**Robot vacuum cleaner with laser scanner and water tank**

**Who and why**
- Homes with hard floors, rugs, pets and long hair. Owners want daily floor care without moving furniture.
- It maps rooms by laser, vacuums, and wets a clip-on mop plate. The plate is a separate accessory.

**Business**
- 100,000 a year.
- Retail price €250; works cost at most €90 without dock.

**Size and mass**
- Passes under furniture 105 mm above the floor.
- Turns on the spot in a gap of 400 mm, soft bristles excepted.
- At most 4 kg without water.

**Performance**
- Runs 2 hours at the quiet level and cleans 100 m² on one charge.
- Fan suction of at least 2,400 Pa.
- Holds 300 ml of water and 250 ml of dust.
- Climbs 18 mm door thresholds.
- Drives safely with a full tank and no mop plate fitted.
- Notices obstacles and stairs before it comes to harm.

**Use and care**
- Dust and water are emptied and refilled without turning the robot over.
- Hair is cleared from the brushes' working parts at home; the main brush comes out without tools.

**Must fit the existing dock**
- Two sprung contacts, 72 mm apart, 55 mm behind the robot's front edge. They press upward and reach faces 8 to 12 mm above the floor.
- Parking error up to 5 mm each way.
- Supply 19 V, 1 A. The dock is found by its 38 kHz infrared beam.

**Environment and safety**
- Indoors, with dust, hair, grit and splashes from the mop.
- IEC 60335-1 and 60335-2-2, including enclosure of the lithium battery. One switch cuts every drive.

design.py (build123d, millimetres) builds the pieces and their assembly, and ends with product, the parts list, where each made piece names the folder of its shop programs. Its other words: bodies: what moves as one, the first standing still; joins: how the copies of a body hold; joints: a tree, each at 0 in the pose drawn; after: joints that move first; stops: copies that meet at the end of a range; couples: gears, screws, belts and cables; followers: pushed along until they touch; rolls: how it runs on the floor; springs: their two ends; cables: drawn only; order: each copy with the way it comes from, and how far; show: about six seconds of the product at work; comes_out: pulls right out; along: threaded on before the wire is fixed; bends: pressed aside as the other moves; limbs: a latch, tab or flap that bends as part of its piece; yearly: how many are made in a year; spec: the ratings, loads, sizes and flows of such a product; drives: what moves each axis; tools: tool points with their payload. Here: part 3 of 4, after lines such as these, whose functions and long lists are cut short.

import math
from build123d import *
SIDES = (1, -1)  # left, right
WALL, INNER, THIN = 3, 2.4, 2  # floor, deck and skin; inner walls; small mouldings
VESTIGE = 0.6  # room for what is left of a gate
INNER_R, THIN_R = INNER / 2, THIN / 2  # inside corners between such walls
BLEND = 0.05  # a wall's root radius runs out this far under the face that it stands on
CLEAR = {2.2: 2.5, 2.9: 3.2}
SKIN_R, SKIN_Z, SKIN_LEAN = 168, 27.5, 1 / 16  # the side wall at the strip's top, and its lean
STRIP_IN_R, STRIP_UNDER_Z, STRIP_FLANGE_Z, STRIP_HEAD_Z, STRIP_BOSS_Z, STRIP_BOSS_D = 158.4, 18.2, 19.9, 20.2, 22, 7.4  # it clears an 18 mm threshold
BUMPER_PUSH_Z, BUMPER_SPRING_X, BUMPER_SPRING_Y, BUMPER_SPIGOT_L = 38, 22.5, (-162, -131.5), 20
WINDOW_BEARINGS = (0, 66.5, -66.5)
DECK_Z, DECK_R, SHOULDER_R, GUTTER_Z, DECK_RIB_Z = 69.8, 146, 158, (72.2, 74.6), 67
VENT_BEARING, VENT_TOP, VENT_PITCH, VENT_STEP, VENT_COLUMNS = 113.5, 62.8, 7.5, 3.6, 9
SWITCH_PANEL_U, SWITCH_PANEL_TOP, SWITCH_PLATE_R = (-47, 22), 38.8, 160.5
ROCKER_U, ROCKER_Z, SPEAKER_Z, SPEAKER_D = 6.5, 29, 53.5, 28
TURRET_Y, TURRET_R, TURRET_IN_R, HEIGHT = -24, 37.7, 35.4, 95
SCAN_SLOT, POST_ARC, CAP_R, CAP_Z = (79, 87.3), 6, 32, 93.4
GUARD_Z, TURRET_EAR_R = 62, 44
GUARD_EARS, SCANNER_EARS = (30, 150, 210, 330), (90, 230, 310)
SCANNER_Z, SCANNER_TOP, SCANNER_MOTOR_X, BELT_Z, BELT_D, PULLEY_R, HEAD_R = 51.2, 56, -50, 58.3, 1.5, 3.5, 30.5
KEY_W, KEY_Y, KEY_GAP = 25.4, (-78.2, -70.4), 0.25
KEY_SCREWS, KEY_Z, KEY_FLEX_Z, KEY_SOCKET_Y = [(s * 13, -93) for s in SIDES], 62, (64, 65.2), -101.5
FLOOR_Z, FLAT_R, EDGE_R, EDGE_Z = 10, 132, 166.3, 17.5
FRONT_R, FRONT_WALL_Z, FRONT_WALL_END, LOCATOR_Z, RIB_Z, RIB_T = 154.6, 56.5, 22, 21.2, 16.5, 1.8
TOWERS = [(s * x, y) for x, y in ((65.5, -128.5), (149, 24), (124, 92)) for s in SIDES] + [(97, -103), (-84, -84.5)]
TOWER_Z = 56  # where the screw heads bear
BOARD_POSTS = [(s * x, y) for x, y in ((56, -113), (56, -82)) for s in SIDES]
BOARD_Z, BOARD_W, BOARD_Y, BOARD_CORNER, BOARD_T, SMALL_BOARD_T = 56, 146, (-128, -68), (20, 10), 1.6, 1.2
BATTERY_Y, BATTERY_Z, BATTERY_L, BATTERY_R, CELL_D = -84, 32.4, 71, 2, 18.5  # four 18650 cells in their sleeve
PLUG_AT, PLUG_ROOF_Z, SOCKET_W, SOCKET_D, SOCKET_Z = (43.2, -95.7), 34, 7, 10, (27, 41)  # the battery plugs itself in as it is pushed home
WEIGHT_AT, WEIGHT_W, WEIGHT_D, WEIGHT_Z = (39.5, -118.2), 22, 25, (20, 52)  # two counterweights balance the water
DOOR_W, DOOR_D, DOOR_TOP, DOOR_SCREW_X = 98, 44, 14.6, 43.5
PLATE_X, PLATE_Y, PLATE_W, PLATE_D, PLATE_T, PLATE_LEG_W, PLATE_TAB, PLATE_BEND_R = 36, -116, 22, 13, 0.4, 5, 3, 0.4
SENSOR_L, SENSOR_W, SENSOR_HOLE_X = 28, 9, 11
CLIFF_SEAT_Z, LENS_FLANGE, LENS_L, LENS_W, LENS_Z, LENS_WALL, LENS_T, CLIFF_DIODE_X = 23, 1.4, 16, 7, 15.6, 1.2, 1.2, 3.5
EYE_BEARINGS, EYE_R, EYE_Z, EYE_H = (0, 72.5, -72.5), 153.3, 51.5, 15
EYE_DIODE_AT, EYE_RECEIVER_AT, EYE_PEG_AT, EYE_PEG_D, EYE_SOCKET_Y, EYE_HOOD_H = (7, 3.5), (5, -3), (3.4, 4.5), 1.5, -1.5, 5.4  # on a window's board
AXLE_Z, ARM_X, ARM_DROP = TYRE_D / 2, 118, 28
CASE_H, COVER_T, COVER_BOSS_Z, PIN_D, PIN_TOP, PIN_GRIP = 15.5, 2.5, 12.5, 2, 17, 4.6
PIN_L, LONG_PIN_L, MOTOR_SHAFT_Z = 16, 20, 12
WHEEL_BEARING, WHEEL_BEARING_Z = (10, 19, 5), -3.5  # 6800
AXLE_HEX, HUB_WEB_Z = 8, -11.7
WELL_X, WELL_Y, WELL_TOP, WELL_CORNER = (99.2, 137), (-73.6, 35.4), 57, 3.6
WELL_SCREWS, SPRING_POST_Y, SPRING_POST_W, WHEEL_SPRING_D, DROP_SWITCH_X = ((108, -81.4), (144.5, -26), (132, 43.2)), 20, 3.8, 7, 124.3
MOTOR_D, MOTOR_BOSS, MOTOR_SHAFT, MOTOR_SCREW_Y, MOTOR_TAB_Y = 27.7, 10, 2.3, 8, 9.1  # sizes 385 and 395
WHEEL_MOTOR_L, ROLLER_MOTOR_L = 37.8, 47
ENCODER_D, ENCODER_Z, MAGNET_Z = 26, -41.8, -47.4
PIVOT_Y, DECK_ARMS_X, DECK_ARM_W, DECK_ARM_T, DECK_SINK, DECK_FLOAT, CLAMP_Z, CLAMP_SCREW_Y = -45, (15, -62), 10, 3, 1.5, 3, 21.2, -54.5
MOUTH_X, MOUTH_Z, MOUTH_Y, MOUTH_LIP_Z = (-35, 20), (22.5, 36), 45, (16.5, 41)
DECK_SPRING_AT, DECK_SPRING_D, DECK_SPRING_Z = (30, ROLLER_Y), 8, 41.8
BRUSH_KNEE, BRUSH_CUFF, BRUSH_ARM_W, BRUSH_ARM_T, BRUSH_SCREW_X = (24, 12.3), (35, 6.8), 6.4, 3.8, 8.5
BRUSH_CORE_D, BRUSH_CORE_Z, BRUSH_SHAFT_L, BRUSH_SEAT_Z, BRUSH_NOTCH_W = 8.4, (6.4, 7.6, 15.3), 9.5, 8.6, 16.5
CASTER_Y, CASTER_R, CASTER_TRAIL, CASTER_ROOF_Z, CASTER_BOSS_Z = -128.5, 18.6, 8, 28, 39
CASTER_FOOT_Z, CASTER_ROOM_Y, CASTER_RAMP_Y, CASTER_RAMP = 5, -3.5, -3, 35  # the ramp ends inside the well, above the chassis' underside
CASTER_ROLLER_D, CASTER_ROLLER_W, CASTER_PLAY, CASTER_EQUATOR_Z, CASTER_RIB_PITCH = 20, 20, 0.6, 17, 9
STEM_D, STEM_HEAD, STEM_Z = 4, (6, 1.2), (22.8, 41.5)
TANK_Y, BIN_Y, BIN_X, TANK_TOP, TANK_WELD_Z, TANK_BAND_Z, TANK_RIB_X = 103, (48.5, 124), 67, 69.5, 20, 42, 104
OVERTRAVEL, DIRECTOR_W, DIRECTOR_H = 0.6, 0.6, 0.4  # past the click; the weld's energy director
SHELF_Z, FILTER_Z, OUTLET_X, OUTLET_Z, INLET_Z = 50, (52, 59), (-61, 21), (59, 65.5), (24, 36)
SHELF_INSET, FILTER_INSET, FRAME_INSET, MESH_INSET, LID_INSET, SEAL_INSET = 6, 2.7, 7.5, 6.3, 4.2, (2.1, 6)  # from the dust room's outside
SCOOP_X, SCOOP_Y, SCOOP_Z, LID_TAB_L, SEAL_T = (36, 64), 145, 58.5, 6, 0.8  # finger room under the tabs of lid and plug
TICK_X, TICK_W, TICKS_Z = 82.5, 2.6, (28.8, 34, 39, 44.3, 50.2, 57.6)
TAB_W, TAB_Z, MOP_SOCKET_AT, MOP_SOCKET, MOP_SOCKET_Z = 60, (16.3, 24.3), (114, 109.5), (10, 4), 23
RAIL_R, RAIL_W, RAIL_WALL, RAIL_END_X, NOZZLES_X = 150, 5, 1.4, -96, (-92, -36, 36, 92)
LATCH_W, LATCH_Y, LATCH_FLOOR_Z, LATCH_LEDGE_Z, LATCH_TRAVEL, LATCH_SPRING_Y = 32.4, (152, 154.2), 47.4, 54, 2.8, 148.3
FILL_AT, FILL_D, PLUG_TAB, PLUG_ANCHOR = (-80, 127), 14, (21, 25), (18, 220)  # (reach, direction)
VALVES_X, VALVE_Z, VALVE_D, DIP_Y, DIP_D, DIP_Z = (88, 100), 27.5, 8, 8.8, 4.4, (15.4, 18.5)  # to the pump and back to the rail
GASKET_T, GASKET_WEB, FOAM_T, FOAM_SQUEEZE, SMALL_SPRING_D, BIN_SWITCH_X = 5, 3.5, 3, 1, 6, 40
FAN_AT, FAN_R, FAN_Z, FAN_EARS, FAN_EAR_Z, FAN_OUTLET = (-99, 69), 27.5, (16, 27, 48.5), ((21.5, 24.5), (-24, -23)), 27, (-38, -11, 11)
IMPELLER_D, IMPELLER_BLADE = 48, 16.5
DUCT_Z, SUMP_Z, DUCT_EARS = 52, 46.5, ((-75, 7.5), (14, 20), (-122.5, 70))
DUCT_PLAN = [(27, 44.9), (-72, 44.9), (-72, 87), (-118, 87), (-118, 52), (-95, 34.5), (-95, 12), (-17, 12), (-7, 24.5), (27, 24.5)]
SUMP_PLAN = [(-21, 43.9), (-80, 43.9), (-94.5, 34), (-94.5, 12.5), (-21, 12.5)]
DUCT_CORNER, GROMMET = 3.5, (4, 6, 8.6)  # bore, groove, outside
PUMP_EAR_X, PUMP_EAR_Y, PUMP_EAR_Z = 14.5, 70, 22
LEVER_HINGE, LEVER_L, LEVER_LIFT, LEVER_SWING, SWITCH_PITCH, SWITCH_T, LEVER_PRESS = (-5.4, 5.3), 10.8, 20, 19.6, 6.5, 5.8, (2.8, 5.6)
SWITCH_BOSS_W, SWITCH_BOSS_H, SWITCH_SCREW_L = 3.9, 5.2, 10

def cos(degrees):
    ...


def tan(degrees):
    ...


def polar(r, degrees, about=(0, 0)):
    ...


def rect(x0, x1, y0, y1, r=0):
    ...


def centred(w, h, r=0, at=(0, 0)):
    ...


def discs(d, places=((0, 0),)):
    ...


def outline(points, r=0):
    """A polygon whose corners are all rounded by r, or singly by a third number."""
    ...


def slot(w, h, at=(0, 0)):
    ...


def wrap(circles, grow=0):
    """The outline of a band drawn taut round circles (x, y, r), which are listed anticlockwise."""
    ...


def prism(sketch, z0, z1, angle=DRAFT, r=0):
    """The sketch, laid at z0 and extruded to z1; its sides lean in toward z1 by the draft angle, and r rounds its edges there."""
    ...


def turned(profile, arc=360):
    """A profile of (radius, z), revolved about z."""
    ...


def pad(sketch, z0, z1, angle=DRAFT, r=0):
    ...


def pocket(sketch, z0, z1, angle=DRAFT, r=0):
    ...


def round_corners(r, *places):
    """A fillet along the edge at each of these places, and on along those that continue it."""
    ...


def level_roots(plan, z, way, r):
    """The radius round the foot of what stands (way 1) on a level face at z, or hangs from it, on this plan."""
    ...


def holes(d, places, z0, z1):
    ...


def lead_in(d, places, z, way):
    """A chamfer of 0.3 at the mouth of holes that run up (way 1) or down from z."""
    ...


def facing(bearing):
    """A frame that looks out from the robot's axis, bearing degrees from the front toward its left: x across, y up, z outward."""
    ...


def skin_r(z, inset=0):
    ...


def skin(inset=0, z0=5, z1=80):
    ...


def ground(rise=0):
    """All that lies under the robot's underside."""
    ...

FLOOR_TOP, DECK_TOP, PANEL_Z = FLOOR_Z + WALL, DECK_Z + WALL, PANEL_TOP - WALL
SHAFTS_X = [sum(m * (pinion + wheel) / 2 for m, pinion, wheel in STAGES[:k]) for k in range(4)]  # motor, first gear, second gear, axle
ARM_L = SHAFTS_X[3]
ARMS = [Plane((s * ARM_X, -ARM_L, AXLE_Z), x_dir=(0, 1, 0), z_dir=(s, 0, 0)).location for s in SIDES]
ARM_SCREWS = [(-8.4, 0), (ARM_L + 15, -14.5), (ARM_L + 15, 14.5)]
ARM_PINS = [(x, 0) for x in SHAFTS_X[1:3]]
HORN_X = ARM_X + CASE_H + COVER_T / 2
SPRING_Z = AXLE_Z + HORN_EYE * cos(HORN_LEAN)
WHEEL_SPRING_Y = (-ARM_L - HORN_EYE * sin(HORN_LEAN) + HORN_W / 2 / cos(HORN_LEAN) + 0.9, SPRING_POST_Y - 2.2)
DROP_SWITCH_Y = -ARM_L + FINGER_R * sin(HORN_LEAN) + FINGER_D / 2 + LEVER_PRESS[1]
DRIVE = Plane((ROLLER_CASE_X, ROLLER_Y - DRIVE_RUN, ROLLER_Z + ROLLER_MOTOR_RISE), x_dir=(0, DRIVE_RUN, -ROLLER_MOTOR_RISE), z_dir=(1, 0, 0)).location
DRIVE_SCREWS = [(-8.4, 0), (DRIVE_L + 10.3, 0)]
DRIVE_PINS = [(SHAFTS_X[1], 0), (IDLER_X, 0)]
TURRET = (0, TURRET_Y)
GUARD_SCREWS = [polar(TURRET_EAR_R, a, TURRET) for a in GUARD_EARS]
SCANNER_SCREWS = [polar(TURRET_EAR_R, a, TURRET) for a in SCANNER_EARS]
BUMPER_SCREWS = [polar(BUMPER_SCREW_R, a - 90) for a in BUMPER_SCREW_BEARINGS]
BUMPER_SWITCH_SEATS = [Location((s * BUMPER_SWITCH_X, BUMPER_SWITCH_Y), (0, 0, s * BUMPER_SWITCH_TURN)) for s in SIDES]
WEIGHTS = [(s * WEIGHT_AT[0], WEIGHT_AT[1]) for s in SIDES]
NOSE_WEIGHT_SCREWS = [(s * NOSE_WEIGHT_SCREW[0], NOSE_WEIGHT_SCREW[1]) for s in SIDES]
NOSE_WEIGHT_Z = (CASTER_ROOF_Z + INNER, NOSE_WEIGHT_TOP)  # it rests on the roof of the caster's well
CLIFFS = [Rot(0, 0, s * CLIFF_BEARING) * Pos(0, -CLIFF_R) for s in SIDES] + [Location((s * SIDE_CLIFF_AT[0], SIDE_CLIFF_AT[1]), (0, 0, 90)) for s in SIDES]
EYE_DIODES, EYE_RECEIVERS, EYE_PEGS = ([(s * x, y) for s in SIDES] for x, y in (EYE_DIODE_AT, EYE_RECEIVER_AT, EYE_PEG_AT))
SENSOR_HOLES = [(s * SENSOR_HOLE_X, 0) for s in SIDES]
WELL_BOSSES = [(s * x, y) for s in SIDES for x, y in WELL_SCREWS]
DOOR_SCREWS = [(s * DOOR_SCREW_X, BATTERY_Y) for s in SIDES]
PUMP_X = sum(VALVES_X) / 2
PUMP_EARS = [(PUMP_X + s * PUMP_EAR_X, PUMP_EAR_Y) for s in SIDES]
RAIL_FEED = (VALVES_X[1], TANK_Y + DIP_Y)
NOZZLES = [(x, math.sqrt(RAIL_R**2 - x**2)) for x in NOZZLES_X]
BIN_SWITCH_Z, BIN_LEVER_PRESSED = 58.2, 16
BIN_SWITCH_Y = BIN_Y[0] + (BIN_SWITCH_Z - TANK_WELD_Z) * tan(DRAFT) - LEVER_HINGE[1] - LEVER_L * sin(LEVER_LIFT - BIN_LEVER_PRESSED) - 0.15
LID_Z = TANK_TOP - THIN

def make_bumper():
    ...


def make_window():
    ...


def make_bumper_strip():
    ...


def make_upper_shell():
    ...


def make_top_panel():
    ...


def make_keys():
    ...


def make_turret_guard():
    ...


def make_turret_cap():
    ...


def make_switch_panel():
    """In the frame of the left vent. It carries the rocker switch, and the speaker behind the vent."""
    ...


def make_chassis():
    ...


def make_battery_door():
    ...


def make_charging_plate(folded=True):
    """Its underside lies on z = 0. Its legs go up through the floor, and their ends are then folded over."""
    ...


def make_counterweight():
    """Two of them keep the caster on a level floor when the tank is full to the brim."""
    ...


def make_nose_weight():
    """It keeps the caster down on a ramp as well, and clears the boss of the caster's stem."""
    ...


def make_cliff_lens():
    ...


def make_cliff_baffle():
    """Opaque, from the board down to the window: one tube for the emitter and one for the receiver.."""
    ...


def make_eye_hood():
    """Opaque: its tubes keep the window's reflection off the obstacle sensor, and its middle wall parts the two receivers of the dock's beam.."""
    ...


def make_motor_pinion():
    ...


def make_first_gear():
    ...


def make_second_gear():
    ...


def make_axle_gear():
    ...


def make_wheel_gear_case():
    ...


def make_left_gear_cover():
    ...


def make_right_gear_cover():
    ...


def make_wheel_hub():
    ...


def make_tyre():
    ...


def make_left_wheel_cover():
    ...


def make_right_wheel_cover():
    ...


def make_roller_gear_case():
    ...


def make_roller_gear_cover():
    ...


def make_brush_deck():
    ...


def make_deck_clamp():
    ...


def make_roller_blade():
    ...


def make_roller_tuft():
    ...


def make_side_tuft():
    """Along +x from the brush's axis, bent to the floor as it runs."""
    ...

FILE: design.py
def caster_ball(inset):
    t, roof, foot = inset, CASTER_ROOF_Z - 1.2, CASTER_FOOT_Z + inset
    ramp = lambda y: (y, CASTER_FOOT_Z + (CASTER_RAMP_Y - y) * tan(CASTER_RAMP) + t / cos(CASTER_RAMP))
    with BuildPart() as ball:
        add(turned([(0, foot), (13 - t / 2, foot), (16.2 - t, 8.5 + t / 2), (18 - t, 12), (CASTER_R - t, CASTER_EQUATOR_Z), (CASTER_R - 0.2 - 0.8 * t, roof + t), (0, roof + t)]))
        with Locations(Plane.YZ.location):  # a ramp ahead of the roller, for thresholds
            pocket(outline([ramp(2), ramp(-22), (-22, 0)]), -20, 20, 0)
    return ball.part


def caster_cheeks(wall):
    """The walls and roof round the roller."""
    half = CASTER_ROLLER_W / 2 + CASTER_PLAY + wall
    return prism(rect(-half, half, CASTER_ROOM_Y - wall, 30), CASTER_FOOT_Z - 1, CASTER_ROOF_Z + 1)


def caster_roller_room():
    half, r = CASTER_ROLLER_W / 2 + CASTER_PLAY, CASTER_ROLLER_D / 2
    room = [(half - 5.1, CASTER_ROOM_Y - CASTER_TRAIL), (half, 1 - r), (half, r + 3)]  # open to the rear
    return outline([(s * x, CASTER_TRAIL + y) for s in SIDES for x, y in room[::s]])


def make_caster_fork():
    with BuildPart() as fork:
        add(caster_ball(0))
        with BuildPart():  # three skid ribs on the ramp
            with GridLocations(CASTER_RIB_PITCH, 0, 3, 1):
                pad(rect(-0.7, 0.7, -CASTER_R, CASTER_ROOM_Y - 0.6), CASTER_EQUATOR_Z, 0)
            add(caster_ball(-0.6) & prism(discs(2 * CASTER_R - 0.4), 0, CASTER_EQUATOR_Z, 0), mode=Mode.INTERSECT)
        add(caster_ball(1.8) - caster_cheeks(THIN), mode=Mode.SUBTRACT)  # cored from above
        pocket(caster_roller_room(), CASTER_FOOT_Z - 1, STEM_Z[0])
        holes(STEM_D - 0.06, [(0, 0)], STEM_Z[0], CASTER_ROOF_Z)
        lead_in(STEM_D - 0.06, [(0, 0)], STEM_Z[0], 1)
        with Locations(Plane.YZ.location):
            holes(PIN_D - 0.05, [(CASTER_TRAIL, CASTER_ROLLER_D / 2)], -CASTER_R, CASTER_R)
    return fork.part


def make_caster_roller():
    r, half = CASTER_ROLLER_D / 2, CASTER_ROLLER_W / 2
    with BuildPart() as roller:
        with BuildSketch(Plane.XZ):
            with BuildLine():
                ThreePointArc((r - 2.5, -half), (r, 0), (r - 2.5, half))
                Polyline((r - 2.5, half), (PIN_D / 2 + 0.2, half), (PIN_D / 2 + 0.08, 0), (PIN_D / 2 + 0.2, -half), (r - 2.5, -half))
            make_face()
        revolve(axis=Axis.Z)
        for side in SIDES:
            pocket(discs(CASTER_ROLLER_D - 7) - discs(5.4), side * half, side, 1)
        holes(6, [(0, 0)], half, half - VESTIGE)  # the gate's vestige stays below the rim, which runs on the fork
    return roller.part


def make_caster_stem():
    z0, z1 = STEM_Z
    r, head_r, foot, groove = STEM_D / 2, STEM_HEAD[0] / 2, z0 - STEM_HEAD[1], CASTER_BOSS_Z + 0.2
    with BuildPart() as stem:  # grooved for a grip ring, so that the caster pulls out by hand for cleaning
        add(turned([(0, foot), (head_r - 0.3, foot), (head_r, foot + 0.3), (head_r, z0), (r, z0), (r, groove), (1.6, groove),
                    (1.6, groove + 0.65), (r, groove + 0.65), (r, z1 - 0.4), (r - 0.4, z1), (0, z1)]))
    return stem.part


# Container: a tank cup with the dust room in it, welded to a tray


def container_plan(inset=0):
    x, y = BIN_X - inset, TANK_Y + inset
    return outline([(-x, BIN_Y[0] + inset), (x, BIN_Y[0] + inset), (x, y), (150, y), (150, 180), (-150, 180), (-150, y), (-x, y)], 2)


def dust_plan(inset):
    return rect(inset - BIN_X, BIN_X - inset, BIN_Y[0] + inset, BIN_Y[1] + THIN - inset, 2)


def water_plan(inset):
    """Between the container's front walls and the dust room; the rear wall trims it."""
    x, y0, y1 = BIN_X - 2.2 + inset, TANK_Y + inset, BIN_Y[1] - 0.2 + inset
    return outline([(-150, y0), (-x, y0), (-x, y1), (x, y1), (x, y0), (150, y0), (150, 180), (-150, 180)], 1.5)


def latch_plans(grow=0, rear=175):
    """The latch's room, and the guide grooves across it."""
    half, (y0, y1) = LATCH_W / 2 + 0.4 + grow, LATCH_Y
    return rect(-half, half, LATCH_SPRING_Y - 4.2 - grow, rear, INNER_R + grow), rect(-half - 3, half + 3, y0 - 0.4 - grow, y1 + 0.4 + grow, grow / 2)

def latch_pocket(grow=0):
    """Open at the top and the rear: the latch's room with two guide grooves, and over it the cover's seat."""
    room, grooves = latch_plans(grow)
    return [prism(room + grooves, TANK_TOP, LATCH_FLOOR_Z - grow), prism(centred(60.3 + 2 * grow, 19.3 + 2 * grow, 2 + grow, (0, 148.5)), TANK_TOP, LID_Z - grow, 0)]


def latch_pocket_root():
    """The radius where the latch's pocket meets the rear wall, inside the water room."""
    half = LATCH_W / 2 + 0.4 + THIN - 0.3
    with BuildPart() as root:
        pad(rect(-half - 3, half + 3, LATCH_Y[1], 175), TANK_BAND_Z + 1, LID_Z + 0.5, 0)
        add(skin(THIN + 0.5 - BLEND), mode=Mode.SUBTRACT)
        pad(rect(-half, half, LATCH_Y[1] + 3, 175), LID_Z + 0.5, LATCH_FLOOR_Z - THIN + BLEND, 0, THIN_R)
        fillet([edge for edge in root.edges(Select.NEW) if edge.center().Z < LID_Z and edge.center().Y < SKIN_R], THIN_R)
    return root.part


def tab_notch():
    """In the cup's wall, for the tray's finger tab; the weld line climbs its ramps."""
    half, top = TAB_W / 2, TAB_Z[1]
    foot = half + top - TANK_WELD_Z
    return Plane.XZ * prism(outline([(-foot, TANK_WELD_Z), (foot, TANK_WELD_Z), (half, top), (-half, top)]), -155, -175, 0)


def scoops(grow=0):
    return Sketch([rect(s * (SCOOP_X[0] - grow), s * (SCOOP_X[1] + grow), BIN_Y[1] + THIN - grow, SCOOP_Y + grow, 3 + grow) for s in SIDES])


def lid_tab(grow=0):
    return rect(SCOOP_X[0] + 3.5 - grow, SCOOP_X[1] - 3.5 + grow, BIN_Y[1] - 6, BIN_Y[1] + THIN + LID_TAB_L, 2)


def plug_plan(grow=0):
    """The fill plug's flange with its pull tab and its tether."""
    anchor = polar(*PLUG_ANCHOR)
    return wrap([(0, 0, FILL_D / 2 + 2.5), (*polar(*PLUG_TAB), 4)], grow) + wrap([(0, 0, 2), (*anchor, 3)], grow)


def water_band(wall, z0, z1, r):
    """The water room between two heights, with a radius where its front walls meet the rear one."""
    with BuildPart() as band:
        pad(water_plan(2.2), TANK_WELD_Z, LID_Z)
        add(skin(wall, z0, z1), mode=Mode.INTERSECT)
        round_corners(r, *[(side * SKIN_R, TANK_Y, (z0 + z1) / 2) for side in SIDES])
    return band.part


def make_tank():
    with BuildPart() as tank:
        pad(container_plan(), TANK_WELD_Z, TANK_TOP)
        add(skin(), mode=Mode.INTERSECT)
        with BuildPart(mode=Mode.SUBTRACT) as water:  # the water room; its rear wall is thicker above the band
            add(water_band(THIN + 0.5, TANK_BAND_Z, TANK_TOP, INNER_R))
            fillet(water.edges().group_by(Axis.Z)[-1], THIN_R)
            add(water_band(THIN, FLOOR_Z, TANK_BAND_Z, THIN_R))
            add(latch_pocket(THIN), mode=Mode.SUBTRACT)
            pocket(Pos(FILL_AT) * plug_plan(3), LID_Z, LID_Z - THIN, 0)
            pocket(scoops(THIN), TANK_TOP, SCOOP_Z - THIN, r=THIN_R + THIN)
            add(level_roots(scoops(THIN - 0.1), LID_Z, -1, THIN_R), mode=Mode.SUBTRACT)
            for plan in latch_plans(THIN - 0.1, LATCH_Y[1] + 3):
                add(level_roots(plan, LID_Z - THIN, -1, THIN_R), mode=Mode.SUBTRACT)
            add(latch_pocket_root(), mode=Mode.SUBTRACT)
            with Locations(*[Rot(0, 0, 180 - s * math.degrees(math.asin(TANK_RIB_X / SKIN_R))) for s in SIDES]):  # two ribs stiffen the rear wall
                pocket(rect(-1, 1, -170, -skin_r(LID_Z, 4.4)), LID_Z, TICKS_Z[0] - 2, 0.5)
        add(latch_pocket(), mode=Mode.SUBTRACT)
        pad(discs(SMALL_SPRING_D - 1.6, [(0, LATCH_SPRING_Y)]), LATCH_FLOOR_Z, LATCH_FLOOR_Z + 4)
        pocket(dust_plan(2.2), TANK_WELD_Z, SHELF_Z - THIN, r=THIN_R)  # dust room, and the filter's shelf
        pocket(dust_plan(2.35), TANK_TOP, SHELF_Z)
        pocket(dust_plan(SHELF_INSET), SHELF_Z - THIN, SHELF_Z, 0)
        pocket(scoops(), TANK_TOP, SCOOP_Z, r=THIN_R)
        pocket(lid_tab(0.4), LID_Z, TANK_TOP, 0)
        pocket(Pos(FILL_AT) * plug_plan(0.5), LID_Z, TANK_TOP, 0)
        holes(3, [polar(*PLUG_ANCHOR, FILL_AT)], LID_Z - THIN, LID_Z)
        holes(FILL_D, [FILL_AT], LID_Z - THIN, LID_Z)
        add(tank_ports(), mode=Mode.SUBTRACT)
        add(tab_notch(), mode=Mode.SUBTRACT)
        with BuildPart(mode=Mode.SUBTRACT):  # the water scale; its top tick is 300 ml
            with Locations(facing(180 - math.degrees(math.asin(TICK_X / SKIN_R)))):
                for z in TICKS_Z:
                    pad(centred(TICK_W, 0.6, at=(0, z)), 160, 170, 0)
            add(skin(0.2), mode=Mode.SUBTRACT)
    return tank.part


def tank_ports(front=BIN_Y[0] - 1):
    """Air inlet and outlet in the dust room's front wall, and the seats of the two water valves."""
    air = rect(*MOUTH_X, *INLET_Z, 3) + rect(*OUTLET_X, *OUTLET_Z, 2)
    return [Plane.XZ * prism(air, -front, -BIN_Y[0] - 3, 0), Plane.XZ * prism(discs(VALVE_D, [(x, VALVE_Z) for x in VALVES_X]), -front, -TANK_Y - 3, 0)]


def rail(grow=0):
    """The channel that shares the pump's water among the four nozzles."""
    start, end = (math.degrees(math.acos(x / RAIL_R)) for x in (RAIL_FEED[0], RAIL_END_X))
    middle = Edge.make_circle(RAIL_R, start_angle=start, end_angle=end)
    with BuildSketch() as channel:
        SlotArc(middle, RAIL_W + 2 * grow)
    return channel.sketch


def mop_sockets(grow=0):
    return Sketch([centred(MOP_SOCKET[0] + 2 * grow, MOP_SOCKET[1] + 2 * grow, 1 + grow, (s * MOP_SOCKET_AT[0], MOP_SOCKET_AT[1])) for s in SIDES])


def energy_directors():
    """Ridges along the middle of every welded wall, drawn as moulded: they melt away into the other piece.."""
    half, top = DIRECTOR_W / 2, TANK_WELD_Z + DIRECTOR_H
    middle = lambda shift: container_plan(THIN / 2 + shift) & discs(2 * skin_r(TANK_WELD_Z, THIN / 2 + shift))
    rim = middle(-half) - middle(half)
    lines = (rim, centred(2 * BIN_X - THIN, DIRECTOR_W, at=(0, BIN_Y[1] + THIN / 2)), rail(RAIL_WALL / 2 + half) - rail(RAIL_WALL / 2 - half))
    return [*[prism(line, TANK_WELD_Z, top, 30) for line in lines], prism(rim, TANK_WELD_Z, TANK_TOP, 0) & (Pos(0, 0, DIRECTOR_H) * tab_notch())]


def make_tank_tray():
    z0, lip = FLOOR_TOP, TANK_WELD_Z + 1.4
    round_plan = lambda inset: discs(2 * skin_r(TANK_WELD_Z, inset))
    with BuildSketch() as water_lip:
        add(water_plan(2.3) & round_plan(THIN + 0.2))
        fillet([corner for corner in water_lip.vertices() if abs(corner.X) > TANK_RIB_X], INNER_R)
    with BuildPart() as tray:
        pad(container_plan() & round_plan(0), TANK_WELD_Z, z0, r=INNER_R)
        add(ground(), mode=Mode.SUBTRACT)
        pad(dust_plan(2.3) + water_lip.sketch, TANK_WELD_Z, lip, 0)  # locates the cup for welding
        with BuildPart(mode=Mode.SUBTRACT):
            pad(dust_plan(3.3) + (water_plan(3.3) & round_plan(THIN + 1.2)), lip, z0 + THIN, r=THIN_R)
            add(ground(THIN), mode=Mode.SUBTRACT)
            pocket(rail(RAIL_WALL) - rail(), z0, TANK_WELD_Z)
        add((tab_notch() & skin()) - prism(round_plan(THIN + 1.2), z0, TANK_TOP, 0))
        with BuildPart():  # the finger tab
            pad(rect(-TAB_W / 2 + 1.4, TAB_W / 2 - 1.4, 155.4, 175, 6) & round_plan(THIN + 0.35), TAB_Z[0] - 2, TAB_Z[1])
            pad(rect(0.3 - TAB_W / 2, TAB_W / 2 - 0.3, 156, SKIN_R + 0.9, 6), TAB_Z[0], TAB_Z[1])
            add(ground() & prism(rect(-50, 50, 0, 160), 0, 30, 0), mode=Mode.SUBTRACT)
        pocket(rect(3 - TAB_W / 2, TAB_W / 2 - 3, 157.4, 165.4, 3.9), z0, TAB_Z[1] - THIN, r=THIN_R)
        add(prism(mop_sockets(1.6), z0, MOP_SOCKET_Z + 1.6) - ground())
        pocket(mop_sockets(), z0, MOP_SOCKET_Z)  # for the pegs of the mop plate, an accessory
        add(energy_directors())
        holes(1, NOZZLES, z0, TANK_WELD_Z - 1)
        add(prism(discs(7, NOZZLES) - discs(3, NOZZLES), z0, TANK_WELD_Z, 0) & ground(0.7), mode=Mode.SUBTRACT)  # a drip ring round each nozzle
        add(ground() - prism(rect(-TAB_W / 2, TAB_W / 2, 160, 180), TAB_Z[0], 30, 0), mode=Mode.SUBTRACT)
    return tray.part


def make_rail_cover():
    with BuildPart() as cover:
        pad(rail(RAIL_WALL), TANK_WELD_Z, TANK_WELD_Z + 1.5, 0)
        pad(rail(-0.05), TANK_WELD_Z, TANK_WELD_Z - 0.5, 0)  # locates it for welding
        holes(DIP_D - 0.3, [RAIL_FEED], TANK_WELD_Z - 0.5, TANK_WELD_Z + 1.5)
        lead_in(DIP_D - 0.3, [RAIL_FEED], TANK_WELD_Z + 1.5, -1)
    return cover.part


def make_bin_lid():
    x, (y0, y1) = BIN_X - SEAL_INSET[1] - 0.2, BIN_Y
    with BuildPart() as lid:  # a finger lifts it by the tab, which overhangs a scoop in the tank
        pad(dust_plan(LID_INSET) + lid_tab(), TANK_TOP, LID_Z, 0)
        for side in SIDES:  # these ribs hold the filter down on its gasket
            pad(rect(side * (x - RIB_T), side * x, y0 + 8, y1 - 6), LID_Z, FILTER_Z[1])
            round_corners(THIN_R, (side * (x - RIB_T), (y0 + y1) / 2, LID_Z))
    return lid.part


def make_lid_seal():
    with BuildPart() as seal:  # a thin fin, 0.25 larger than the dust room all round, which bends as the lid goes in
        pad(dust_plan(SEAL_INSET[0]), LID_Z, LID_Z - SEAL_T, 10)
        pocket(dust_plan(SEAL_INSET[1]), LID_Z, LID_Z - SEAL_T, 0)
    return seal.part


def make_latch():
    half, (y0, y1), z0 = LATCH_W / 2, LATCH_Y, LATCH_FLOOR_Z + LATCH_TRAVEL
    with BuildPart() as latch:
        with Locations(Plane.XZ.location):
            pad(rect(-half - 3, half + 3, z0, LID_Z), -y0, -y1, 0)  # its edges run in the tank's grooves
            pocket(centred(5, 2 * VESTIGE, 0.5, (0, z0)), -y0, -y1, 0)  # the gate lies in this notch
            pad(rect(-half, half, LATCH_LEDGE_Z - THIN, LID_Z), -y1, -SKIN_R)
            pocket(rect(1.45 - half, half - 1.45, LATCH_LEDGE_Z - 0.15, TANK_TOP + THIN, INNER_R), -SKIN_R, -y1, r=THIN_R)  # the finger's recess
            pad(rect(-5.2, 5.2, LID_Z - 7, LID_Z) - rect(-3.5, 3.5, LID_Z - 7, LID_Z - THIN), -y0, 3.6 - LATCH_SPRING_Y)  # the spring's seat
        add(skin(0.2), mode=Mode.INTERSECT)
        with Locations(Plane.YZ.location):  # the hook, with its lead-in
            pad(outline([(y0 - 2, LID_Z - 1), (y1, LID_Z - 1), (y1, GUTTER_Z[0] - 0.2), (y1 - 0.8, GUTTER_Z[0] - 0.2), (y0 - 2, TANK_TOP - 0.2)]), -5, 5, 0)
    return latch.part


def make_latch_cover():
    with BuildPart() as cover:
        pad(centred(60, 19, 2, (0, 148.5)) + rect(-LATCH_W / 2 - 0.2, LATCH_W / 2 + 0.2, 150, 170), LID_Z, TANK_TOP, 0)
        add(skin(), mode=Mode.INTERSECT)
        pocket(rect(-5.3, 5.3, LATCH_Y[0] - 2.3, LATCH_Y[1] + 0.2), LID_Z, TANK_TOP, 0)
    return cover.part


def make_fill_plug():
    r = FILL_D / 2
    with BuildPart() as plug:
        pad(plug_plan(), 0, 1.8, 0)
        add(turned([(r - 2, 0), (r - 2, -4.5), (r - 0.4, -4.5), (r + 0.2, -3), (r + 0.2, 0)]))
        holes(5, [(0, 0)], 0.6, 1.8)  # a slit in this thin floor lets air in and no water out; it is drawn shut
        with Locations(polar(*PLUG_ANCHOR)):  # the tether's stud is pulled through the tank's roof
            add(turned([(0, 0), (0, -4.5), (1, -4.5), (2, -THIN - 0.5), (2, -THIN), (1.6, -THIN), (1.6, 0)]))
    return plug.part


def make_inlet_flap():
    with BuildPart() as flap:
        pad(rect(MOUTH_X[0] - 2, MOUTH_X[1] + 2, INLET_Z[0] - 1.5, INLET_Z[1] + 9, 2), 0, 0.5, 0)
    return flap.part


def gasket(outer, inner, thickness=GASKET_T):
    """Soft open-cell polyurethane foam as it is cut."""
    with BuildPart() as ring:
        pad(outer - inner, 0, thickness, 0)
    return ring.part


def make_inlet_gasket():
    """Faced with a slip film, on which the floating deck slides."""
    t = GASKET_WEB
    return gasket(rect(MOUTH_X[0] - t, MOUTH_X[1] + t, INLET_Z[0] - t - 2, INLET_Z[1] + t + 4, 3), rect(*MOUTH_X, *INLET_Z, 3))


def make_outlet_gasket():
    t = GASKET_WEB
    return gasket(rect(OUTLET_X[0] - t, OUTLET_X[1] + t, OUTLET_Z[0] - t, OUTLET_Z[1] + t, 2), rect(*OUTLET_X, *OUTLET_Z, 2))


def make_fan_gasket():
    return gasket(discs(38), discs(26))


def make_filter_gasket():
    return gasket(dust_plan(FILTER_INSET), dust_plan(SHELF_INSET), FOAM_T)


def make_duct_foam():
    with BuildPart() as liner:  # it seals the duct's rim and muffles the fan
        pad(outline(DUCT_PLAN, DUCT_CORNER), 0, FOAM_T, 0)
    return liner.part


def make_battery_pad():
    with BuildPart() as cushion:
        pad(centred(BATTERY_L - 10, 2 * CELL_D - 6, 2), 0, FOAM_T, 0)
    return cushion.part


def duct_port(rear=DUCT_PLAN[0][1] + 1):
    return Plane.XZ * prism(rect(*OUTLET_X, *OUTLET_Z, 2), -rear, 3 - DUCT_PLAN[0][1], 0)


def make_air_duct():
    """An open channel, which the foam under the upper shell's deck closes.."""
    plan, floor, rim = outline(DUCT_PLAN, DUCT_CORNER), DUCT_Z + THIN, DECK_Z - FOAM_T + FOAM_SQUEEZE
    with BuildPart() as duct:
        pad(plan, floor, rim)
        pad(plan, DUCT_Z, floor, 0)
        for (x, y), (u, v) in zip(DUCT_EARS, ((0, 5), (0, 5), (5, 0))):
            pad(wrap([(x, y, 3.6), (x + u, y + v, 3.5)]), DUCT_Z, floor, 0)
        pad(outline(SUMP_PLAN, DUCT_CORNER), DUCT_Z, SUMP_Z, r=THIN)
        pocket(offset(plan, -THIN, mode=Mode.PRIVATE), rim, floor, r=THIN_R)
        pocket(offset(outline(SUMP_PLAN, DUCT_CORNER), -THIN, mode=Mode.PRIVATE), floor + THIN_R, SUMP_Z + THIN, r=THIN_R)
        holes(CLEAR[2.9], DUCT_EARS, DUCT_Z, floor)
        holes(26, [FAN_AT], DUCT_Z, floor)
        add(duct_port(), mode=Mode.SUBTRACT)
    return duct.part


# Bare boards and springs


def board(shape, thickness, d, places):
    with BuildPart() as laminate:
        pad(shape, 0, thickness, 0)
        holes(d, places, 0, thickness)
    return laminate.part


def main_board_corners():
    x, (y0, y1), (u, v) = BOARD_W / 2, BOARD_Y, BOARD_CORNER
    return [(u - x, y0), (x - u, y0), (x, y0 + v), (x, y1), (-x, y1), (-x, y0 + v)]


def key_board_corners():
    return [(-20, KEY_SOCKET_Y - 5), (20, KEY_SOCKET_Y - 5), (20, KEY_Y[1] + 1), (-20, KEY_Y[1] + 1)]


def make_main_board():
    return board(outline(main_board_corners()), BOARD_T, CLEAR[2.9], BOARD_POSTS)


def make_key_board():
    return board(outline(key_board_corners()), SMALL_BOARD_T, CLEAR[2.2], KEY_SCREWS)


def make_infrared_board():
    return board(centred(SENSOR_L, SENSOR_W), SMALL_BOARD_T, CLEAR[2.2], SENSOR_HOLES)


def make_window_board():
    return board(centred(SENSOR_L, EYE_H), SMALL_BOARD_T, EYE_PEG_D, EYE_PEGS)


def make_encoder_board():
    return board(discs(ENCODER_D) - discs(4), SMALL_BOARD_T, 2.9, [(0, s * MOTOR_TAB_Y) for s in SIDES])


def coil(outer, wire, length):
    with BuildPart() as spring:
        pad(discs(outer) - discs(outer - 2 * wire), 0, length, 0)
    return spring.part


def make_wheel_spring():
    return coil(WHEEL_SPRING_D, 0.7, WHEEL_SPRING_Y[1] - WHEEL_SPRING_Y[0])


def make_bumper_spring():
    return coil(SMALL_SPRING_D, 0.4, BUMPER_SPRING_Y[1] - BUMPER_SPRING_Y[0])


def make_deck_spring():
    return coil(DECK_SPRING_D, 0.5, DECK_Z - DECK_SPRING_Z)


def make_latch_spring():
    return coil(SMALL_SPRING_D, 0.5, LID_Z - THIN - LATCH_FLOOR_Z)


# Bought parts


def make_screw(d, length, head_d, head_h, point):
    with BuildPart() as screw:
        add(turned([(0, -length), (0.1 * d if point else 0.4 * d, -length), (d / 2, -length + (0.8 * d if point else 0.3)), (d / 2, 0), (head_d / 2, 0), (head_d / 2, 0.55 * head_h), (0.33 * head_d, head_h), (0, head_h)]))
        with PolarLocations(0, 2, angular_range=180):
            pocket(centred(0.5 * head_d, 0.12 * head_d), head_h, 0.4 * head_h, 0)
    return screw.part


def make_pin(d, length):
    with BuildPart() as pin:
        pad(discs(d), 0, length, 0)
        chamfer(pin.edges().filter_by(GeomType.CIRCLE), 0.2)
    return pin.part


def make_ring(bore, outside, width):
    with BuildPart() as ring:
        pad(discs(outside) - discs(bore), 0, width, 0)
    return ring.part


def make_stem_clip():
    with BuildPart() as grip_ring:
        Torus(2.125, 0.225, major_angle=310, align=(Align.NONE, Align.NONE, Align.MIN))
    return grip_ring.part


def make_motor(length):
    with BuildPart() as motor:
        pad(discs(MOTOR_D), 0, 5.5 - length, 0)
        fillet(motor.edges().group_by(Axis.Z)[-1], 0.9)
        pad(discs(MOTOR_D - 1), 5.5 - length, -length, 0)
        pad(discs(MOTOR_BOSS), 2, -length - 2.5, 0)
        holes(MOTOR_SHAFT + 0.04, [(0, 0)], 2, -length - 2.5)
        holes(2.5, [(0, s * MOTOR_SCREW_Y) for s in SIDES], 0, -3.5)
        for side in SIDES:
            pad(centred(2.8, 0.4, at=(0, side * MOTOR_TAB_Y)), -length, -length - 5, 0)
    return motor.part


def make_motor_shaft(rear):
    with BuildPart() as shaft:
        pad(discs(MOTOR_SHAFT), MOTOR_SHAFT_Z, rear, 0)
        chamfer(shaft.edges().filter_by(GeomType.CIRCLE), 0.3)
    return shaft.part


def make_brush_gearmotor():
    with BuildPart() as motor:
        pad(discs(25), 0, 21, 0)
        pad(discs(24.4), 21, 39, 0)
        pad(discs(7), 0, -2.4, 0)
        holes(4.04, [(0, 0)], -2.4, 6)
        holes(3, [(s * BRUSH_SCREW_X, 0) for s in SIDES], 0, 4.5)
        for side in SIDES:
            pad(centred(0.4, 2.4, at=(side * 8, 0)), 39, 42, 0)
    return motor.part


def make_brush_shaft():
    with BuildPart() as shaft:
        pad(discs(4), 5.9, -BRUSH_SHAFT_L, 0)
        holes(2, [(0, 0)], -BRUSH_SHAFT_L, 6 - BRUSH_SHAFT_L)
        pocket(rect(1.5, 3, -3, 3), -BRUSH_SHAFT_L, -3.4, 0)
    return shaft.part


def make_microswitch():
    with BuildPart() as case:
        pad(rect(-6.4, 6.4, -1.5, 5, 0.4), 0, SWITCH_T, 0)
        holes(2, [(s * SWITCH_PITCH / 2, 0) for s in SIDES], 0, SWITCH_T)
        holes(1.3, [LEVER_HINGE], SWITCH_T / 2 - 1.7, SWITCH_T / 2 + 1.7)
        with GridLocations(5.08, 0, 3, 1):
            pad(rect(-0.25, 0.25, -5, -1.5), SWITCH_T / 2 - 0.6, SWITCH_T / 2 + 0.6, 0)
    return case.part


def make_switch_lever():
    with BuildPart() as lever:
        pad(discs(1.2) + rect(0, LEVER_L, -0.15, 0.15), -1.6, 1.6, 0)
    return lever.part


def make_rocker_housing():
    with BuildPart() as housing:
        pad(centred(21, 15), 0, 2, 0)
        pad(centred(19.2, 13), 0, -12.5, 0)
        pocket(centred(16.8, 10.8), 2, -3, 0)
        for x in (0, 7):
            pad(centred(0.8, 4.8, at=(x, 0)), -12.5, -20, 0)
        for side in SIDES:  # its barbs catch behind the panel
            pad(centred(0.8, 6, at=(side * 9.7, 0)), -THIN - 0.05, -THIN - 2, 0)
    return housing.part


def make_rocker():
    with BuildPart() as rocker:
        with Locations(Plane.XZ.location):
            pad(outline([(-7.8, 0.4), (0, -0.6), (7.8, -2), (8, 2.1), (0, 3), (-7.4, 5)]), -5.3, 5.3, 0)
    return rocker.part


def make_speaker():
    with BuildPart() as speaker:
        add(turned([(0, -1.6), (6, -1.6), (12, -0.4), (12, 0), (SPEAKER_D / 2, 0), (SPEAKER_D / 2, -1.6), (11, -3.2), (6.75, -3.2), (6.75, -5), (0, -5)]))
    return speaker.part


def make_battery():
    with BuildPart() as battery:
        with Locations(Plane.YZ.location):
            for end in SIDES:
                pad(centred(2 * CELL_D, 2 * CELL_D, CELL_D / 2), 0, end * BATTERY_L / 2, 0, BATTERY_R)
            holes(4, [polar(CELL_D + 1, a) for a in range(0, 360, 90)], -BATTERY_L / 2, BATTERY_L / 2)
        with Locations((PLUG_AT[0], PLUG_AT[1] - BATTERY_Y, SOCKET_Z[0] - BATTERY_Z)):  # its plug, on a lug
            pad(rect(BATTERY_L / 2 - PLUG_AT[0] - 1, SOCKET_W / 2, -4.4, 4.4), -6.5, -0.5, 0)
            pad(centred(SOCKET_W - 2.2, SOCKET_D - 2.2), -0.5, 5, 0)
            pad(centred(SOCKET_W - 2.2, SOCKET_D - 2.2), 5, 7, 25)
    return battery.part


def make_battery_socket():
    (z0, z1), top = SOCKET_Z, PLUG_ROOF_Z + INNER + 0.05
    with BuildPart() as socket:
        pad(centred(SOCKET_W, SOCKET_D), z0, z1, 0)
        pad(centred(SOCKET_W + 1.6, SOCKET_D + 1.6), PLUG_ROOF_Z - 1.2, PLUG_ROOF_Z, 0)
        pad(centred(4, SOCKET_D + 1.4), top, top + 1.6, 20)  # barbs
        pocket(centred(SOCKET_W - 2.1, SOCKET_D - 2.1), z0, z0 + 7, 0)
    return socket.part


def make_fan_housing():
    (z0, z1, z2), (x, y0, y1) = FAN_Z, FAN_OUTLET
    with BuildPart() as fan:
        pad(discs(36), z0, z1, 0)  # motor and driver
        pad(discs(2 * FAN_R) + rect(x, 0, y0, y1), z1, z2, 0)
        for ear in FAN_EARS:
            pad(wrap([(*ear, 4.7), (0, 0, 14)]), FAN_EAR_Z, FAN_EAR_Z + THIN, 0)
        pocket(discs(2 * FAN_R - 3) + rect(x, 0, y0 + 1.5, y1 - 1.5), z1 + 3, z2 - 1.5, 0)
        holes(22, [(0, 0)], z2 - 1.5, z2)
        holes(3.04, [(0, 0)], z0 + 2, z1 + 3)
        holes(GROMMET[1], FAN_EARS, FAN_EAR_Z, FAN_EAR_Z + THIN)
    return fan.part


def make_impeller():
    z0, z1, z2 = FAN_Z
    with BuildPart() as impeller:
        pad(discs(3), z0 + 2.1, z1 + 6, 0)
        add(turned([(0, z1 + 5), (IMPELLER_D / 2, z1 + 5), (IMPELLER_D / 2, z1 + 6.2), (7, z1 + 6.2), (0, z1 + 13)]))
        with PolarLocations(10, 9):
            with Locations(Rot(0, 0, 55)):
                pad(rect(0, IMPELLER_BLADE, -0.5, 0.5), z1 + 6, z2 - 4, 0)
        pad(discs(IMPELLER_D) - discs(21), z2 - 4, z2 - 3, 0)
    return impeller.part


def make_grommet():
    bore, groove, lip = (d / 2 for d in GROMMET)
    with BuildPart() as grommet:
        add(turned([(bore, -1.5), (lip, -1.5), (lip, 0), (groove, 0), (groove, THIN), (lip, THIN), (lip, THIN + 1.5), (bore, THIN + 1.5)]))
    return grommet.part


def make_pump():
    with BuildPart() as pump:
        with Locations(Plane.XZ.location):
            axis, ports = (PUMP_X, VALVE_Z), [(x, VALVE_Z) for x in VALVES_X]
            pad(discs(18, [axis]), -52, -76, 0)
            pad(centred(20, 20, 4, axis), -76, -97, 0)
            pad(discs(3.8, ports), -97, -TANK_Y - 4, 0)  # its inlet and outlet spigots enter the container's valves
            pad(discs(3.8, ports), -TANK_Y - 4, -TANK_Y - 5, 30)
            holes(2, ports, -89, -TANK_Y - 5)
            pocket(slot(VALVES_X[1] - VALVES_X[0] + 3, 3, axis), -87, -90, 0)  # its chamber
        pad(wrap([(*ear, 3.6) for ear in PUMP_EARS]), PUMP_EAR_Z, PUMP_EAR_Z + THIN, 0)
        holes(CLEAR[2.9], PUMP_EARS, PUMP_EAR_Z, PUMP_EAR_Z + THIN)
    return pump.part


def make_water_valve(foot):
    with BuildPart() as valve:
        with Locations(Plane.XZ.location):
            pad(discs(VALVE_D + 0.5), 0, -DIP_Y - 2.8, 0)
            for y0, y1 in ((-1, 0), (2.4, 3.6)):  # a collar on each side of the tank's wall
                pad(discs(VALVE_D + 2), -y0, -y1, 0)
            holes(3.5, [(0, 0)], 1, -DIP_Y - 1.2)
            pocket(discs(5.5), 1, 0, 45)
        pad(discs(DIP_D, [(0, DIP_Y)]), -2.5, foot - VALVE_Z, 0)  # its tube
        holes(2.2, [(0, DIP_Y)], 0, foot - VALVE_Z)
    return valve.part


def make_filter():
    (z0, z1), (y0, y1) = FILTER_Z, BIN_Y
    with BuildPart() as element:
        pad(dust_plan(FILTER_INSET) - dust_plan(FRAME_INSET), z0, z1, 0)
        pad(rect(-0.6, 0.6, y0 + 6, y1 - 4), z0, z1, 0)
        pad(centred(1.2, 36, at=(0, (y0 + y1) / 2)), z1, LID_Z - 0.5, 0)  # a grip, to lift it out with its mesh
        with Locations(Plane.XZ.location):
            with GridLocations(4, 0, 30, 1):
                pad(outline([(-1.3, z0 + 0.5), (-0.7, z0 + 0.5), (1.3, z1 - 0.5), (0.7, z1 - 0.5)]), -y0 - 6, -y1 + 4, 0)
    return element.part


def make_mesh():
    y0, y1 = BIN_Y
    with BuildPart() as mesh:
        with BuildSketch(Plane.XY.offset(FILTER_Z[0])):
            add(dust_plan(MESH_INSET))
            with Locations((0, (y0 + y1 + THIN) / 2)):
                with GridLocations(9.8, 8.8, 12, 7):
                    Rectangle(8.8, 7.8, mode=Mode.SUBTRACT)
        extrude(amount=-1.8)
    return mesh.part


def make_scanner_base():
    motor = (SCANNER_MOTOR_X, 0)
    with BuildPart() as base:
        pad(wrap([(0, 0, 35), (*motor, 13.5)]), SCANNER_Z, SCANNER_TOP, 0)
        for a in SCANNER_EARS:
            pad(wrap([(*polar(TURRET_EAR_R, a), 3.6), (*polar(30, a), 6)]), SCANNER_TOP - THIN, SCANNER_TOP, 0)
        holes(CLEAR[2.9], [polar(TURRET_EAR_R, a) for a in SCANNER_EARS], SCANNER_Z, SCANNER_TOP)
        pad(discs(24.4, [motor]), SCANNER_Z, SCANNER_Z - 12.3, 0)  # its motor
        holes(2.04, [motor], SCANNER_Z - 8, SCANNER_TOP)
        pad(discs(25) - discs(19), SCANNER_TOP, SCANNER_TOP + 8, 0)  # carries the bearing, round the supply coil
        pad(centred(14, 6, at=(0, -27)), SCANNER_Z, SCANNER_Z - 4, 0)  # socket
    return base.part


def pulley_rim(r):
    """The (radius, z) of a rim with the belt's groove, going up; the belt's middle runs at r."""
    return [(r, BELT_Z - 1.7), (r, BELT_Z - 1.2), (r - BELT_D / 2, BELT_Z - BELT_D / 2), (r - BELT_D / 2, BELT_Z + BELT_D / 2), (r, BELT_Z + 1.2), (r, BELT_Z + 1.7)]


def make_scanner_head():
    eye_z, top = sum(SCAN_SLOT) / 2, CAP_Z - 2.2
    with BuildPart() as head:
        add(turned([(18.5, BELT_Z - 1.7), *pulley_rim(HEAD_R), (HEAD_R, top - 1), (HEAD_R - 1, top), (0, top), (0, SCANNER_TOP + 9), (18.5, SCANNER_TOP + 9)]))
        with Locations(facing(180)):  # the laser's opening and the camera's
            holes(7.4, [(-14, eye_z)], 20, HEAD_R + 1)
            pocket(slot(11, 7, (12, eye_z)), 18, HEAD_R + 1, 0)
            pad(discs(5, [(-14, eye_z)]) - discs(2.6, [(-14, eye_z)]), 20, 24, 0)
    return head.part


def make_scanner_pulley():
    with BuildPart() as pulley:
        add(turned([(0, SCANNER_Z - 7.9), (1, SCANNER_Z - 7.9), (1, BELT_Z - 1.7), *pulley_rim(PULLEY_R), (0, BELT_Z + 1.7)]))
    return pulley.part


def make_scanner_belt():
    with BuildPart() as belt:
        wheels = [(0, 0, HEAD_R), (SCANNER_MOTOR_X, 0, PULLEY_R)]
        pad(wrap(wheels, BELT_D / 2) - wrap(wheels, -BELT_D / 2), BELT_Z - BELT_D / 2, BELT_Z + BELT_D / 2, 0)
        fillet(belt.edges().filter_by(Plane.XY), BELT_D / 2 - 0.1)
    return belt.part


# Where the copies stand

FLIP = Rot(180, 0, 0)


def at(places, z, frame=Location()):
    return [frame * Pos(x, y, z) for x, y in places]


def switch_place(side, seat, z):
    """A microswitch that lies on z, with its lever toward the seat's front and the lever's tip toward that side."""
    return seat * Pos(0, 0, z + SWITCH_T) * FLIP if side > 0 else seat * Pos(0, 0, z) * Rot(0, 0, 180)


SWITCHES = {"left bumper switch": switch_place(1, BUMPER_SWITCH_SEATS[0], BUMPER_PUSH_Z - SWITCH_T / 2),
            "right bumper switch": switch_place(-1, BUMPER_SWITCH_SEATS[1], BUMPER_PUSH_Z - SWITCH_T / 2),
            "left drop switch": switch_place(1, Pos(DROP_SWITCH_X, DROP_SWITCH_Y), WELL_TOP),
            "right drop switch": switch_place(-1, Pos(-DROP_SWITCH_X, DROP_SWITCH_Y), WELL_TOP),
            "container switch": Pos(BIN_SWITCH_X, BIN_SWITCH_Y, BIN_SWITCH_Z)}
LEVERS = {name: place * Pos(*LEVER_HINGE, SWITCH_T / 2) * Rot(0, 0, LEVER_LIFT - BIN_LEVER_PRESSED * (name == "container switch")) for name, place in SWITCHES.items()}
SWITCH_SCREWS = [place * Pos(SWITCH_PITCH / 2, 0) * (FLIP if name.startswith(("left", "container")) else Pos(0, 0, SWITCH_T)) for name, place in SWITCHES.items()]
AXLES = [arm * Pos(ARM_L, 0) for arm in ARMS]
GEARBOXES = [*ARMS, DRIVE]
LEFT_VENT = facing(VENT_BEARING)

ROCKER = LEFT_VENT * Pos(ROCKER_U, ROCKER_Z, SWITCH_PLATE_R)
CASTER_AXLE = Location((0, CASTER_Y + CASTER_TRAIL, CASTER_ROLLER_D / 2), (0, 90, 0))
EYES = [facing(a) * Pos(0, EYE_Z, EYE_R - SMALL_BOARD_T / 2) for a in EYE_BEARINGS]
CLIFF_BOARD_Z = CLIFF_SEAT_Z + LENS_FLANGE + SMALL_BOARD_T
SENSORS = [cliff * Pos(0, 0, CLIFF_BOARD_Z) * FLIP for cliff in CLIFFS]
ALONG_Y = Rot(-90, 0, 0)

if __name__ == "__main__":
    window, lens, infrared, plate, clamp, tuft, side_tuft, blade = (make_window(), make_cliff_lens(), make_infrared_board(), make_charging_plate(), make_deck_clamp(),
                                                                    make_roller_tuft(), make_side_tuft(), make_roller_blade())
    case, motor, motor_pinion, first_gear, second_gear, axle_gear = make_wheel_gear_case(), make_motor(WHEEL_MOTOR_L), make_motor_pinion(), make_first_gear(), make_second_gear(), make_axle_gear()
    hub, tyre, encoder, rotor, gear_pin = make_wheel_hub(), make_tyre(), make_encoder_board(), make_motor_shaft(MAGNET_Z), make_pin(PIN_D, PIN_L)
    inner_ring, outer_ring, magnet = make_ring(10, 12.9, 5), make_ring(12.96, 19, 5), make_ring(MOTOR_SHAFT - 0.03, 12, 3)
    wheel_spring, bumper_spring, microswitch, lever, grommet = make_wheel_spring(), make_bumper_spring(), make_microswitch(), make_switch_lever(), make_grommet()
    small_screw, key_screw, screw, fan_screw = make_screw(2.2, 8, 4.2, 1.8, True), make_screw(2.2, 9.5, 4.2, 1.8, True), make_screw(2.9, 9.5, 5.5, 2.4, True), make_screw(2.9, 13, 5.5, 2.4, True)
    motor_screw, gearmotor_screw, switch_screw = make_screw(2.5, 5, 5, 2.1, False), make_screw(3, 6, 5.6, 2.4, False), make_screw(1.8, SWITCH_SCREW_L, 3.4, 1.4, False)
    baffle, window_board, eye_hood, weight = make_cliff_baffle(), make_window_board(), make_eye_hood(), make_counterweight()
    long_pin, weight_screw = make_pin(PIN_D, LONG_PIN_L), make_screw(2.9, 38, 5.5, 2.4, True)
    assembly = Compound(children=[
        make_chassis(),  # Chassis-1
        make_upper_shell(),  # Upper shell-1
        make_top_panel(),  # Top panel-1
        *[place * FLIP * screw for place in at(TOWERS, TOWER_Z)],  # Shell screw
        make_bumper(),  # Bumper-1
        make_bumper_strip(),  # Bumper strip-1
        *[Rot(0, 0, a) * window for a in WINDOW_BEARINGS],  # Window
        *[place * FLIP * small_screw for place in at(BUMPER_SCREWS, STRIP_HEAD_Z)],  # Strip screw
        *[Pos(s * BUMPER_SPRING_X, BUMPER_SPRING_Y[0], BUMPER_PUSH_Z) * ALONG_Y * bumper_spring for s in SIDES],  # Bumper spring
        *[place * microswitch for place in SWITCHES.values()],  # Microswitch
        *[place * lever for place in LEVERS.values()],  # Switch lever
        *[place * switch_screw for place in SWITCH_SCREWS],  # Switch screw
        Pos(TURRET) * make_turret_guard(),  # Turret guard-1
        Pos(TURRET) * make_turret_cap(),  # Turret cap-1
        *[place * FLIP * small_screw for place in at(GUARD_SCREWS, GUARD_Z)],  # Turret screw
        Pos(TURRET) * make_scanner_base(),  # Scanner base-1
        Pos(*TURRET, SCANNER_TOP + 1) * make_ring(25, 28.8, 7),  # Scanner inner ring-1
        Pos(*TURRET, SCANNER_TOP + 1) * make_ring(28.86, 37, 7),  # Scanner outer ring-1
        Pos(TURRET) * make_scanner_head(),  # Scanner head-1
        Pos(SCANNER_MOTOR_X, TURRET_Y) * make_scanner_pulley(),  # Scanner pulley-1
        Pos(TURRET) * make_scanner_belt(),  # Scanner belt-1
        *[place * FLIP * screw for place in at(SCANNER_SCREWS, SCANNER_TOP - THIN)],  # Scanner screw
        make_keys(),  # Keys-1
        Pos(0, 0, KEY_Z - SMALL_BOARD_T) * make_key_board(),  # Key board-1
        *[place * FLIP * key_screw for place in at(KEY_SCREWS, KEY_Z - SMALL_BOARD_T)],  # Key screw
        LEFT_VENT * make_switch_panel(),  # Switch panel-1
        ROCKER * make_rocker_housing(),  # Main switch-1
        ROCKER * make_rocker(),  # Rocker-1
        LEFT_VENT * Pos(0, SPEAKER_Z, SWITCH_PLATE_R - THIN) * make_speaker(),  # Speaker-1
        Pos(0, 0, BOARD_Z) * make_main_board(),  # Main board-1
        *[place * screw for place in at(BOARD_POSTS, BOARD_Z + BOARD_T)],  # Board screw
        Pos(0, BATTERY_Y, BATTERY_Z) * make_battery(),  # Battery-1
        Pos(PLUG_AT) * make_battery_socket(),  # Battery socket-1
        Pos(0, BATTERY_Y) * make_battery_door(),  # Battery door-1
        Pos(0, BATTERY_Y, FLOOR_Z + THIN) * make_battery_pad(),  # Battery pad-1
        *[place * FLIP * screw for place in at(DOOR_SCREWS, DOOR_TOP - THIN)],  # Door screw
        *[Pos(s * PLATE_X, PLATE_Y, FLOOR_Z - PLATE_T) * plate for s in SIDES],  # Charging plate
        *[place * Pos(0, 0, CLIFF_SEAT_Z) * lens for place in CLIFFS],  # Cliff lens
        *[place * Pos(0, 0, CLIFF_SEAT_Z) * baffle for place in CLIFFS],  # Cliff baffle
        *[place * infrared for place in SENSORS],  # Infrared board
        *[place * window_board for place in EYES],  # Window board
        *[place * Pos(0, 0, SMALL_BOARD_T) * eye_hood for place in EYES],  # Eye hood
        *[place * weight for place in at(WEIGHTS, 0)],  # Counterweight
        make_nose_weight(),  # Nose weight-1
        *[place * weight_screw for place in at(WEIGHTS, WEIGHT_Z[1]) + at(NOSE_WEIGHT_SCREWS, NOSE_WEIGHT_Z[1])],  # Weight screw
        *[place * small_screw for cliff in CLIFFS for place in at(SENSOR_HOLES, CLIFF_BOARD_Z, cliff)],  # Cliff screw
        *[arm * case for arm in ARMS],  # Wheel gear case
        ARMS[0] * make_left_gear_cover(),  # Left gear cover-1
        ARMS[1] * make_right_gear_cover(),  # Right gear cover-1
        *[arm * motor for arm in ARMS],  # Wheel motor
        *[arm * rotor for arm in ARMS],  # Wheel motor shaft
        *[place * motor_screw for box in GEARBOXES for place in at([(0, s * MOTOR_SCREW_Y) for s in SIDES], THIN, box)],  # Motor screw
        *[box * motor_pinion for box in GEARBOXES],  # Motor pinion
        *[place * gear_pin for box, pins in zip(GEARBOXES, (ARM_PINS[:1], ARM_PINS[:1], DRIVE_PINS)) for place in at(pins, PIN_TOP - PIN_L, box)],  # Gear pin
        *[arm * Pos(*ARM_PINS[1], PIN_TOP - LONG_PIN_L) * long_pin for arm in ARMS],  # Long gear pin
        *[box * Pos(SHAFTS_X[1], 0) * first_gear for box in GEARBOXES],  # First gear
        *[arm * Pos(SHAFTS_X[2], 0) * second_gear for arm in ARMS],  # Second gear
        *[axle * axle_gear for axle in AXLES],  # Axle gear
        *[axle * Pos(0, 0, WHEEL_BEARING_Z) * inner_ring for axle in AXLES],  # Bearing inner ring
        *[axle * Pos(0, 0, WHEEL_BEARING_Z) * outer_ring for axle in AXLES],  # Bearing outer ring
        *[place * small_screw for box, screws in zip(GEARBOXES, (ARM_SCREWS, ARM_SCREWS, DRIVE_SCREWS)) for place in at(screws, COVER_BOSS_Z + 1.8, box)],  # Gear cover screw
        *[axle * hub for axle in AXLES],  # Wheel hub
        *[axle * tyre for axle in AXLES],  # Tyre
        *[axle * Pos(0, 0, HUB_WEB_Z - THIN) * FLIP * screw for axle in AXLES],  # Hub screw
        *[arm * Pos(0, 0, ENCODER_Z + SMALL_BOARD_T) * FLIP * encoder for arm in ARMS],  # Encoder board
        *[arm * Pos(0, 0, MAGNET_Z) * magnet for arm in ARMS],  # Encoder magnet
        make_left_wheel_cover(),  # Left wheel cover-1
        make_right_wheel_cover(),  # Right wheel cover-1
        *[place * screw for place in at(WELL_BOSSES, AXLE_Z + INNER)],  # Wheel cover screw
        *[Pos(s * HORN_X, WHEEL_SPRING_Y[0], SPRING_Z) * ALONG_Y * wheel_spring for s in SIDES],  # Wheel spring
        make_brush_deck(),  # Brush deck-1
        *[Pos(x, PIVOT_Y, CLAMP_Z) * clamp for x in DECK_ARMS_X],  # Deck clamp
        *[Pos(x, CLAMP_SCREW_Y, CLAMP_Z + INNER) * screw for x in DECK_ARMS_X],  # Clamp screw
        Pos(*DECK_SPRING_AT, DECK_SPRING_Z) * make_deck_spring(),  # Deck spring-1
        DRIVE * make_roller_gear_case(),  # Roller gear case-1
        DRIVE * make_roller_gear_cover(),  # Roller gear cover-1
        DRIVE * make_motor(ROLLER_MOTOR_L),  # Roller motor-1
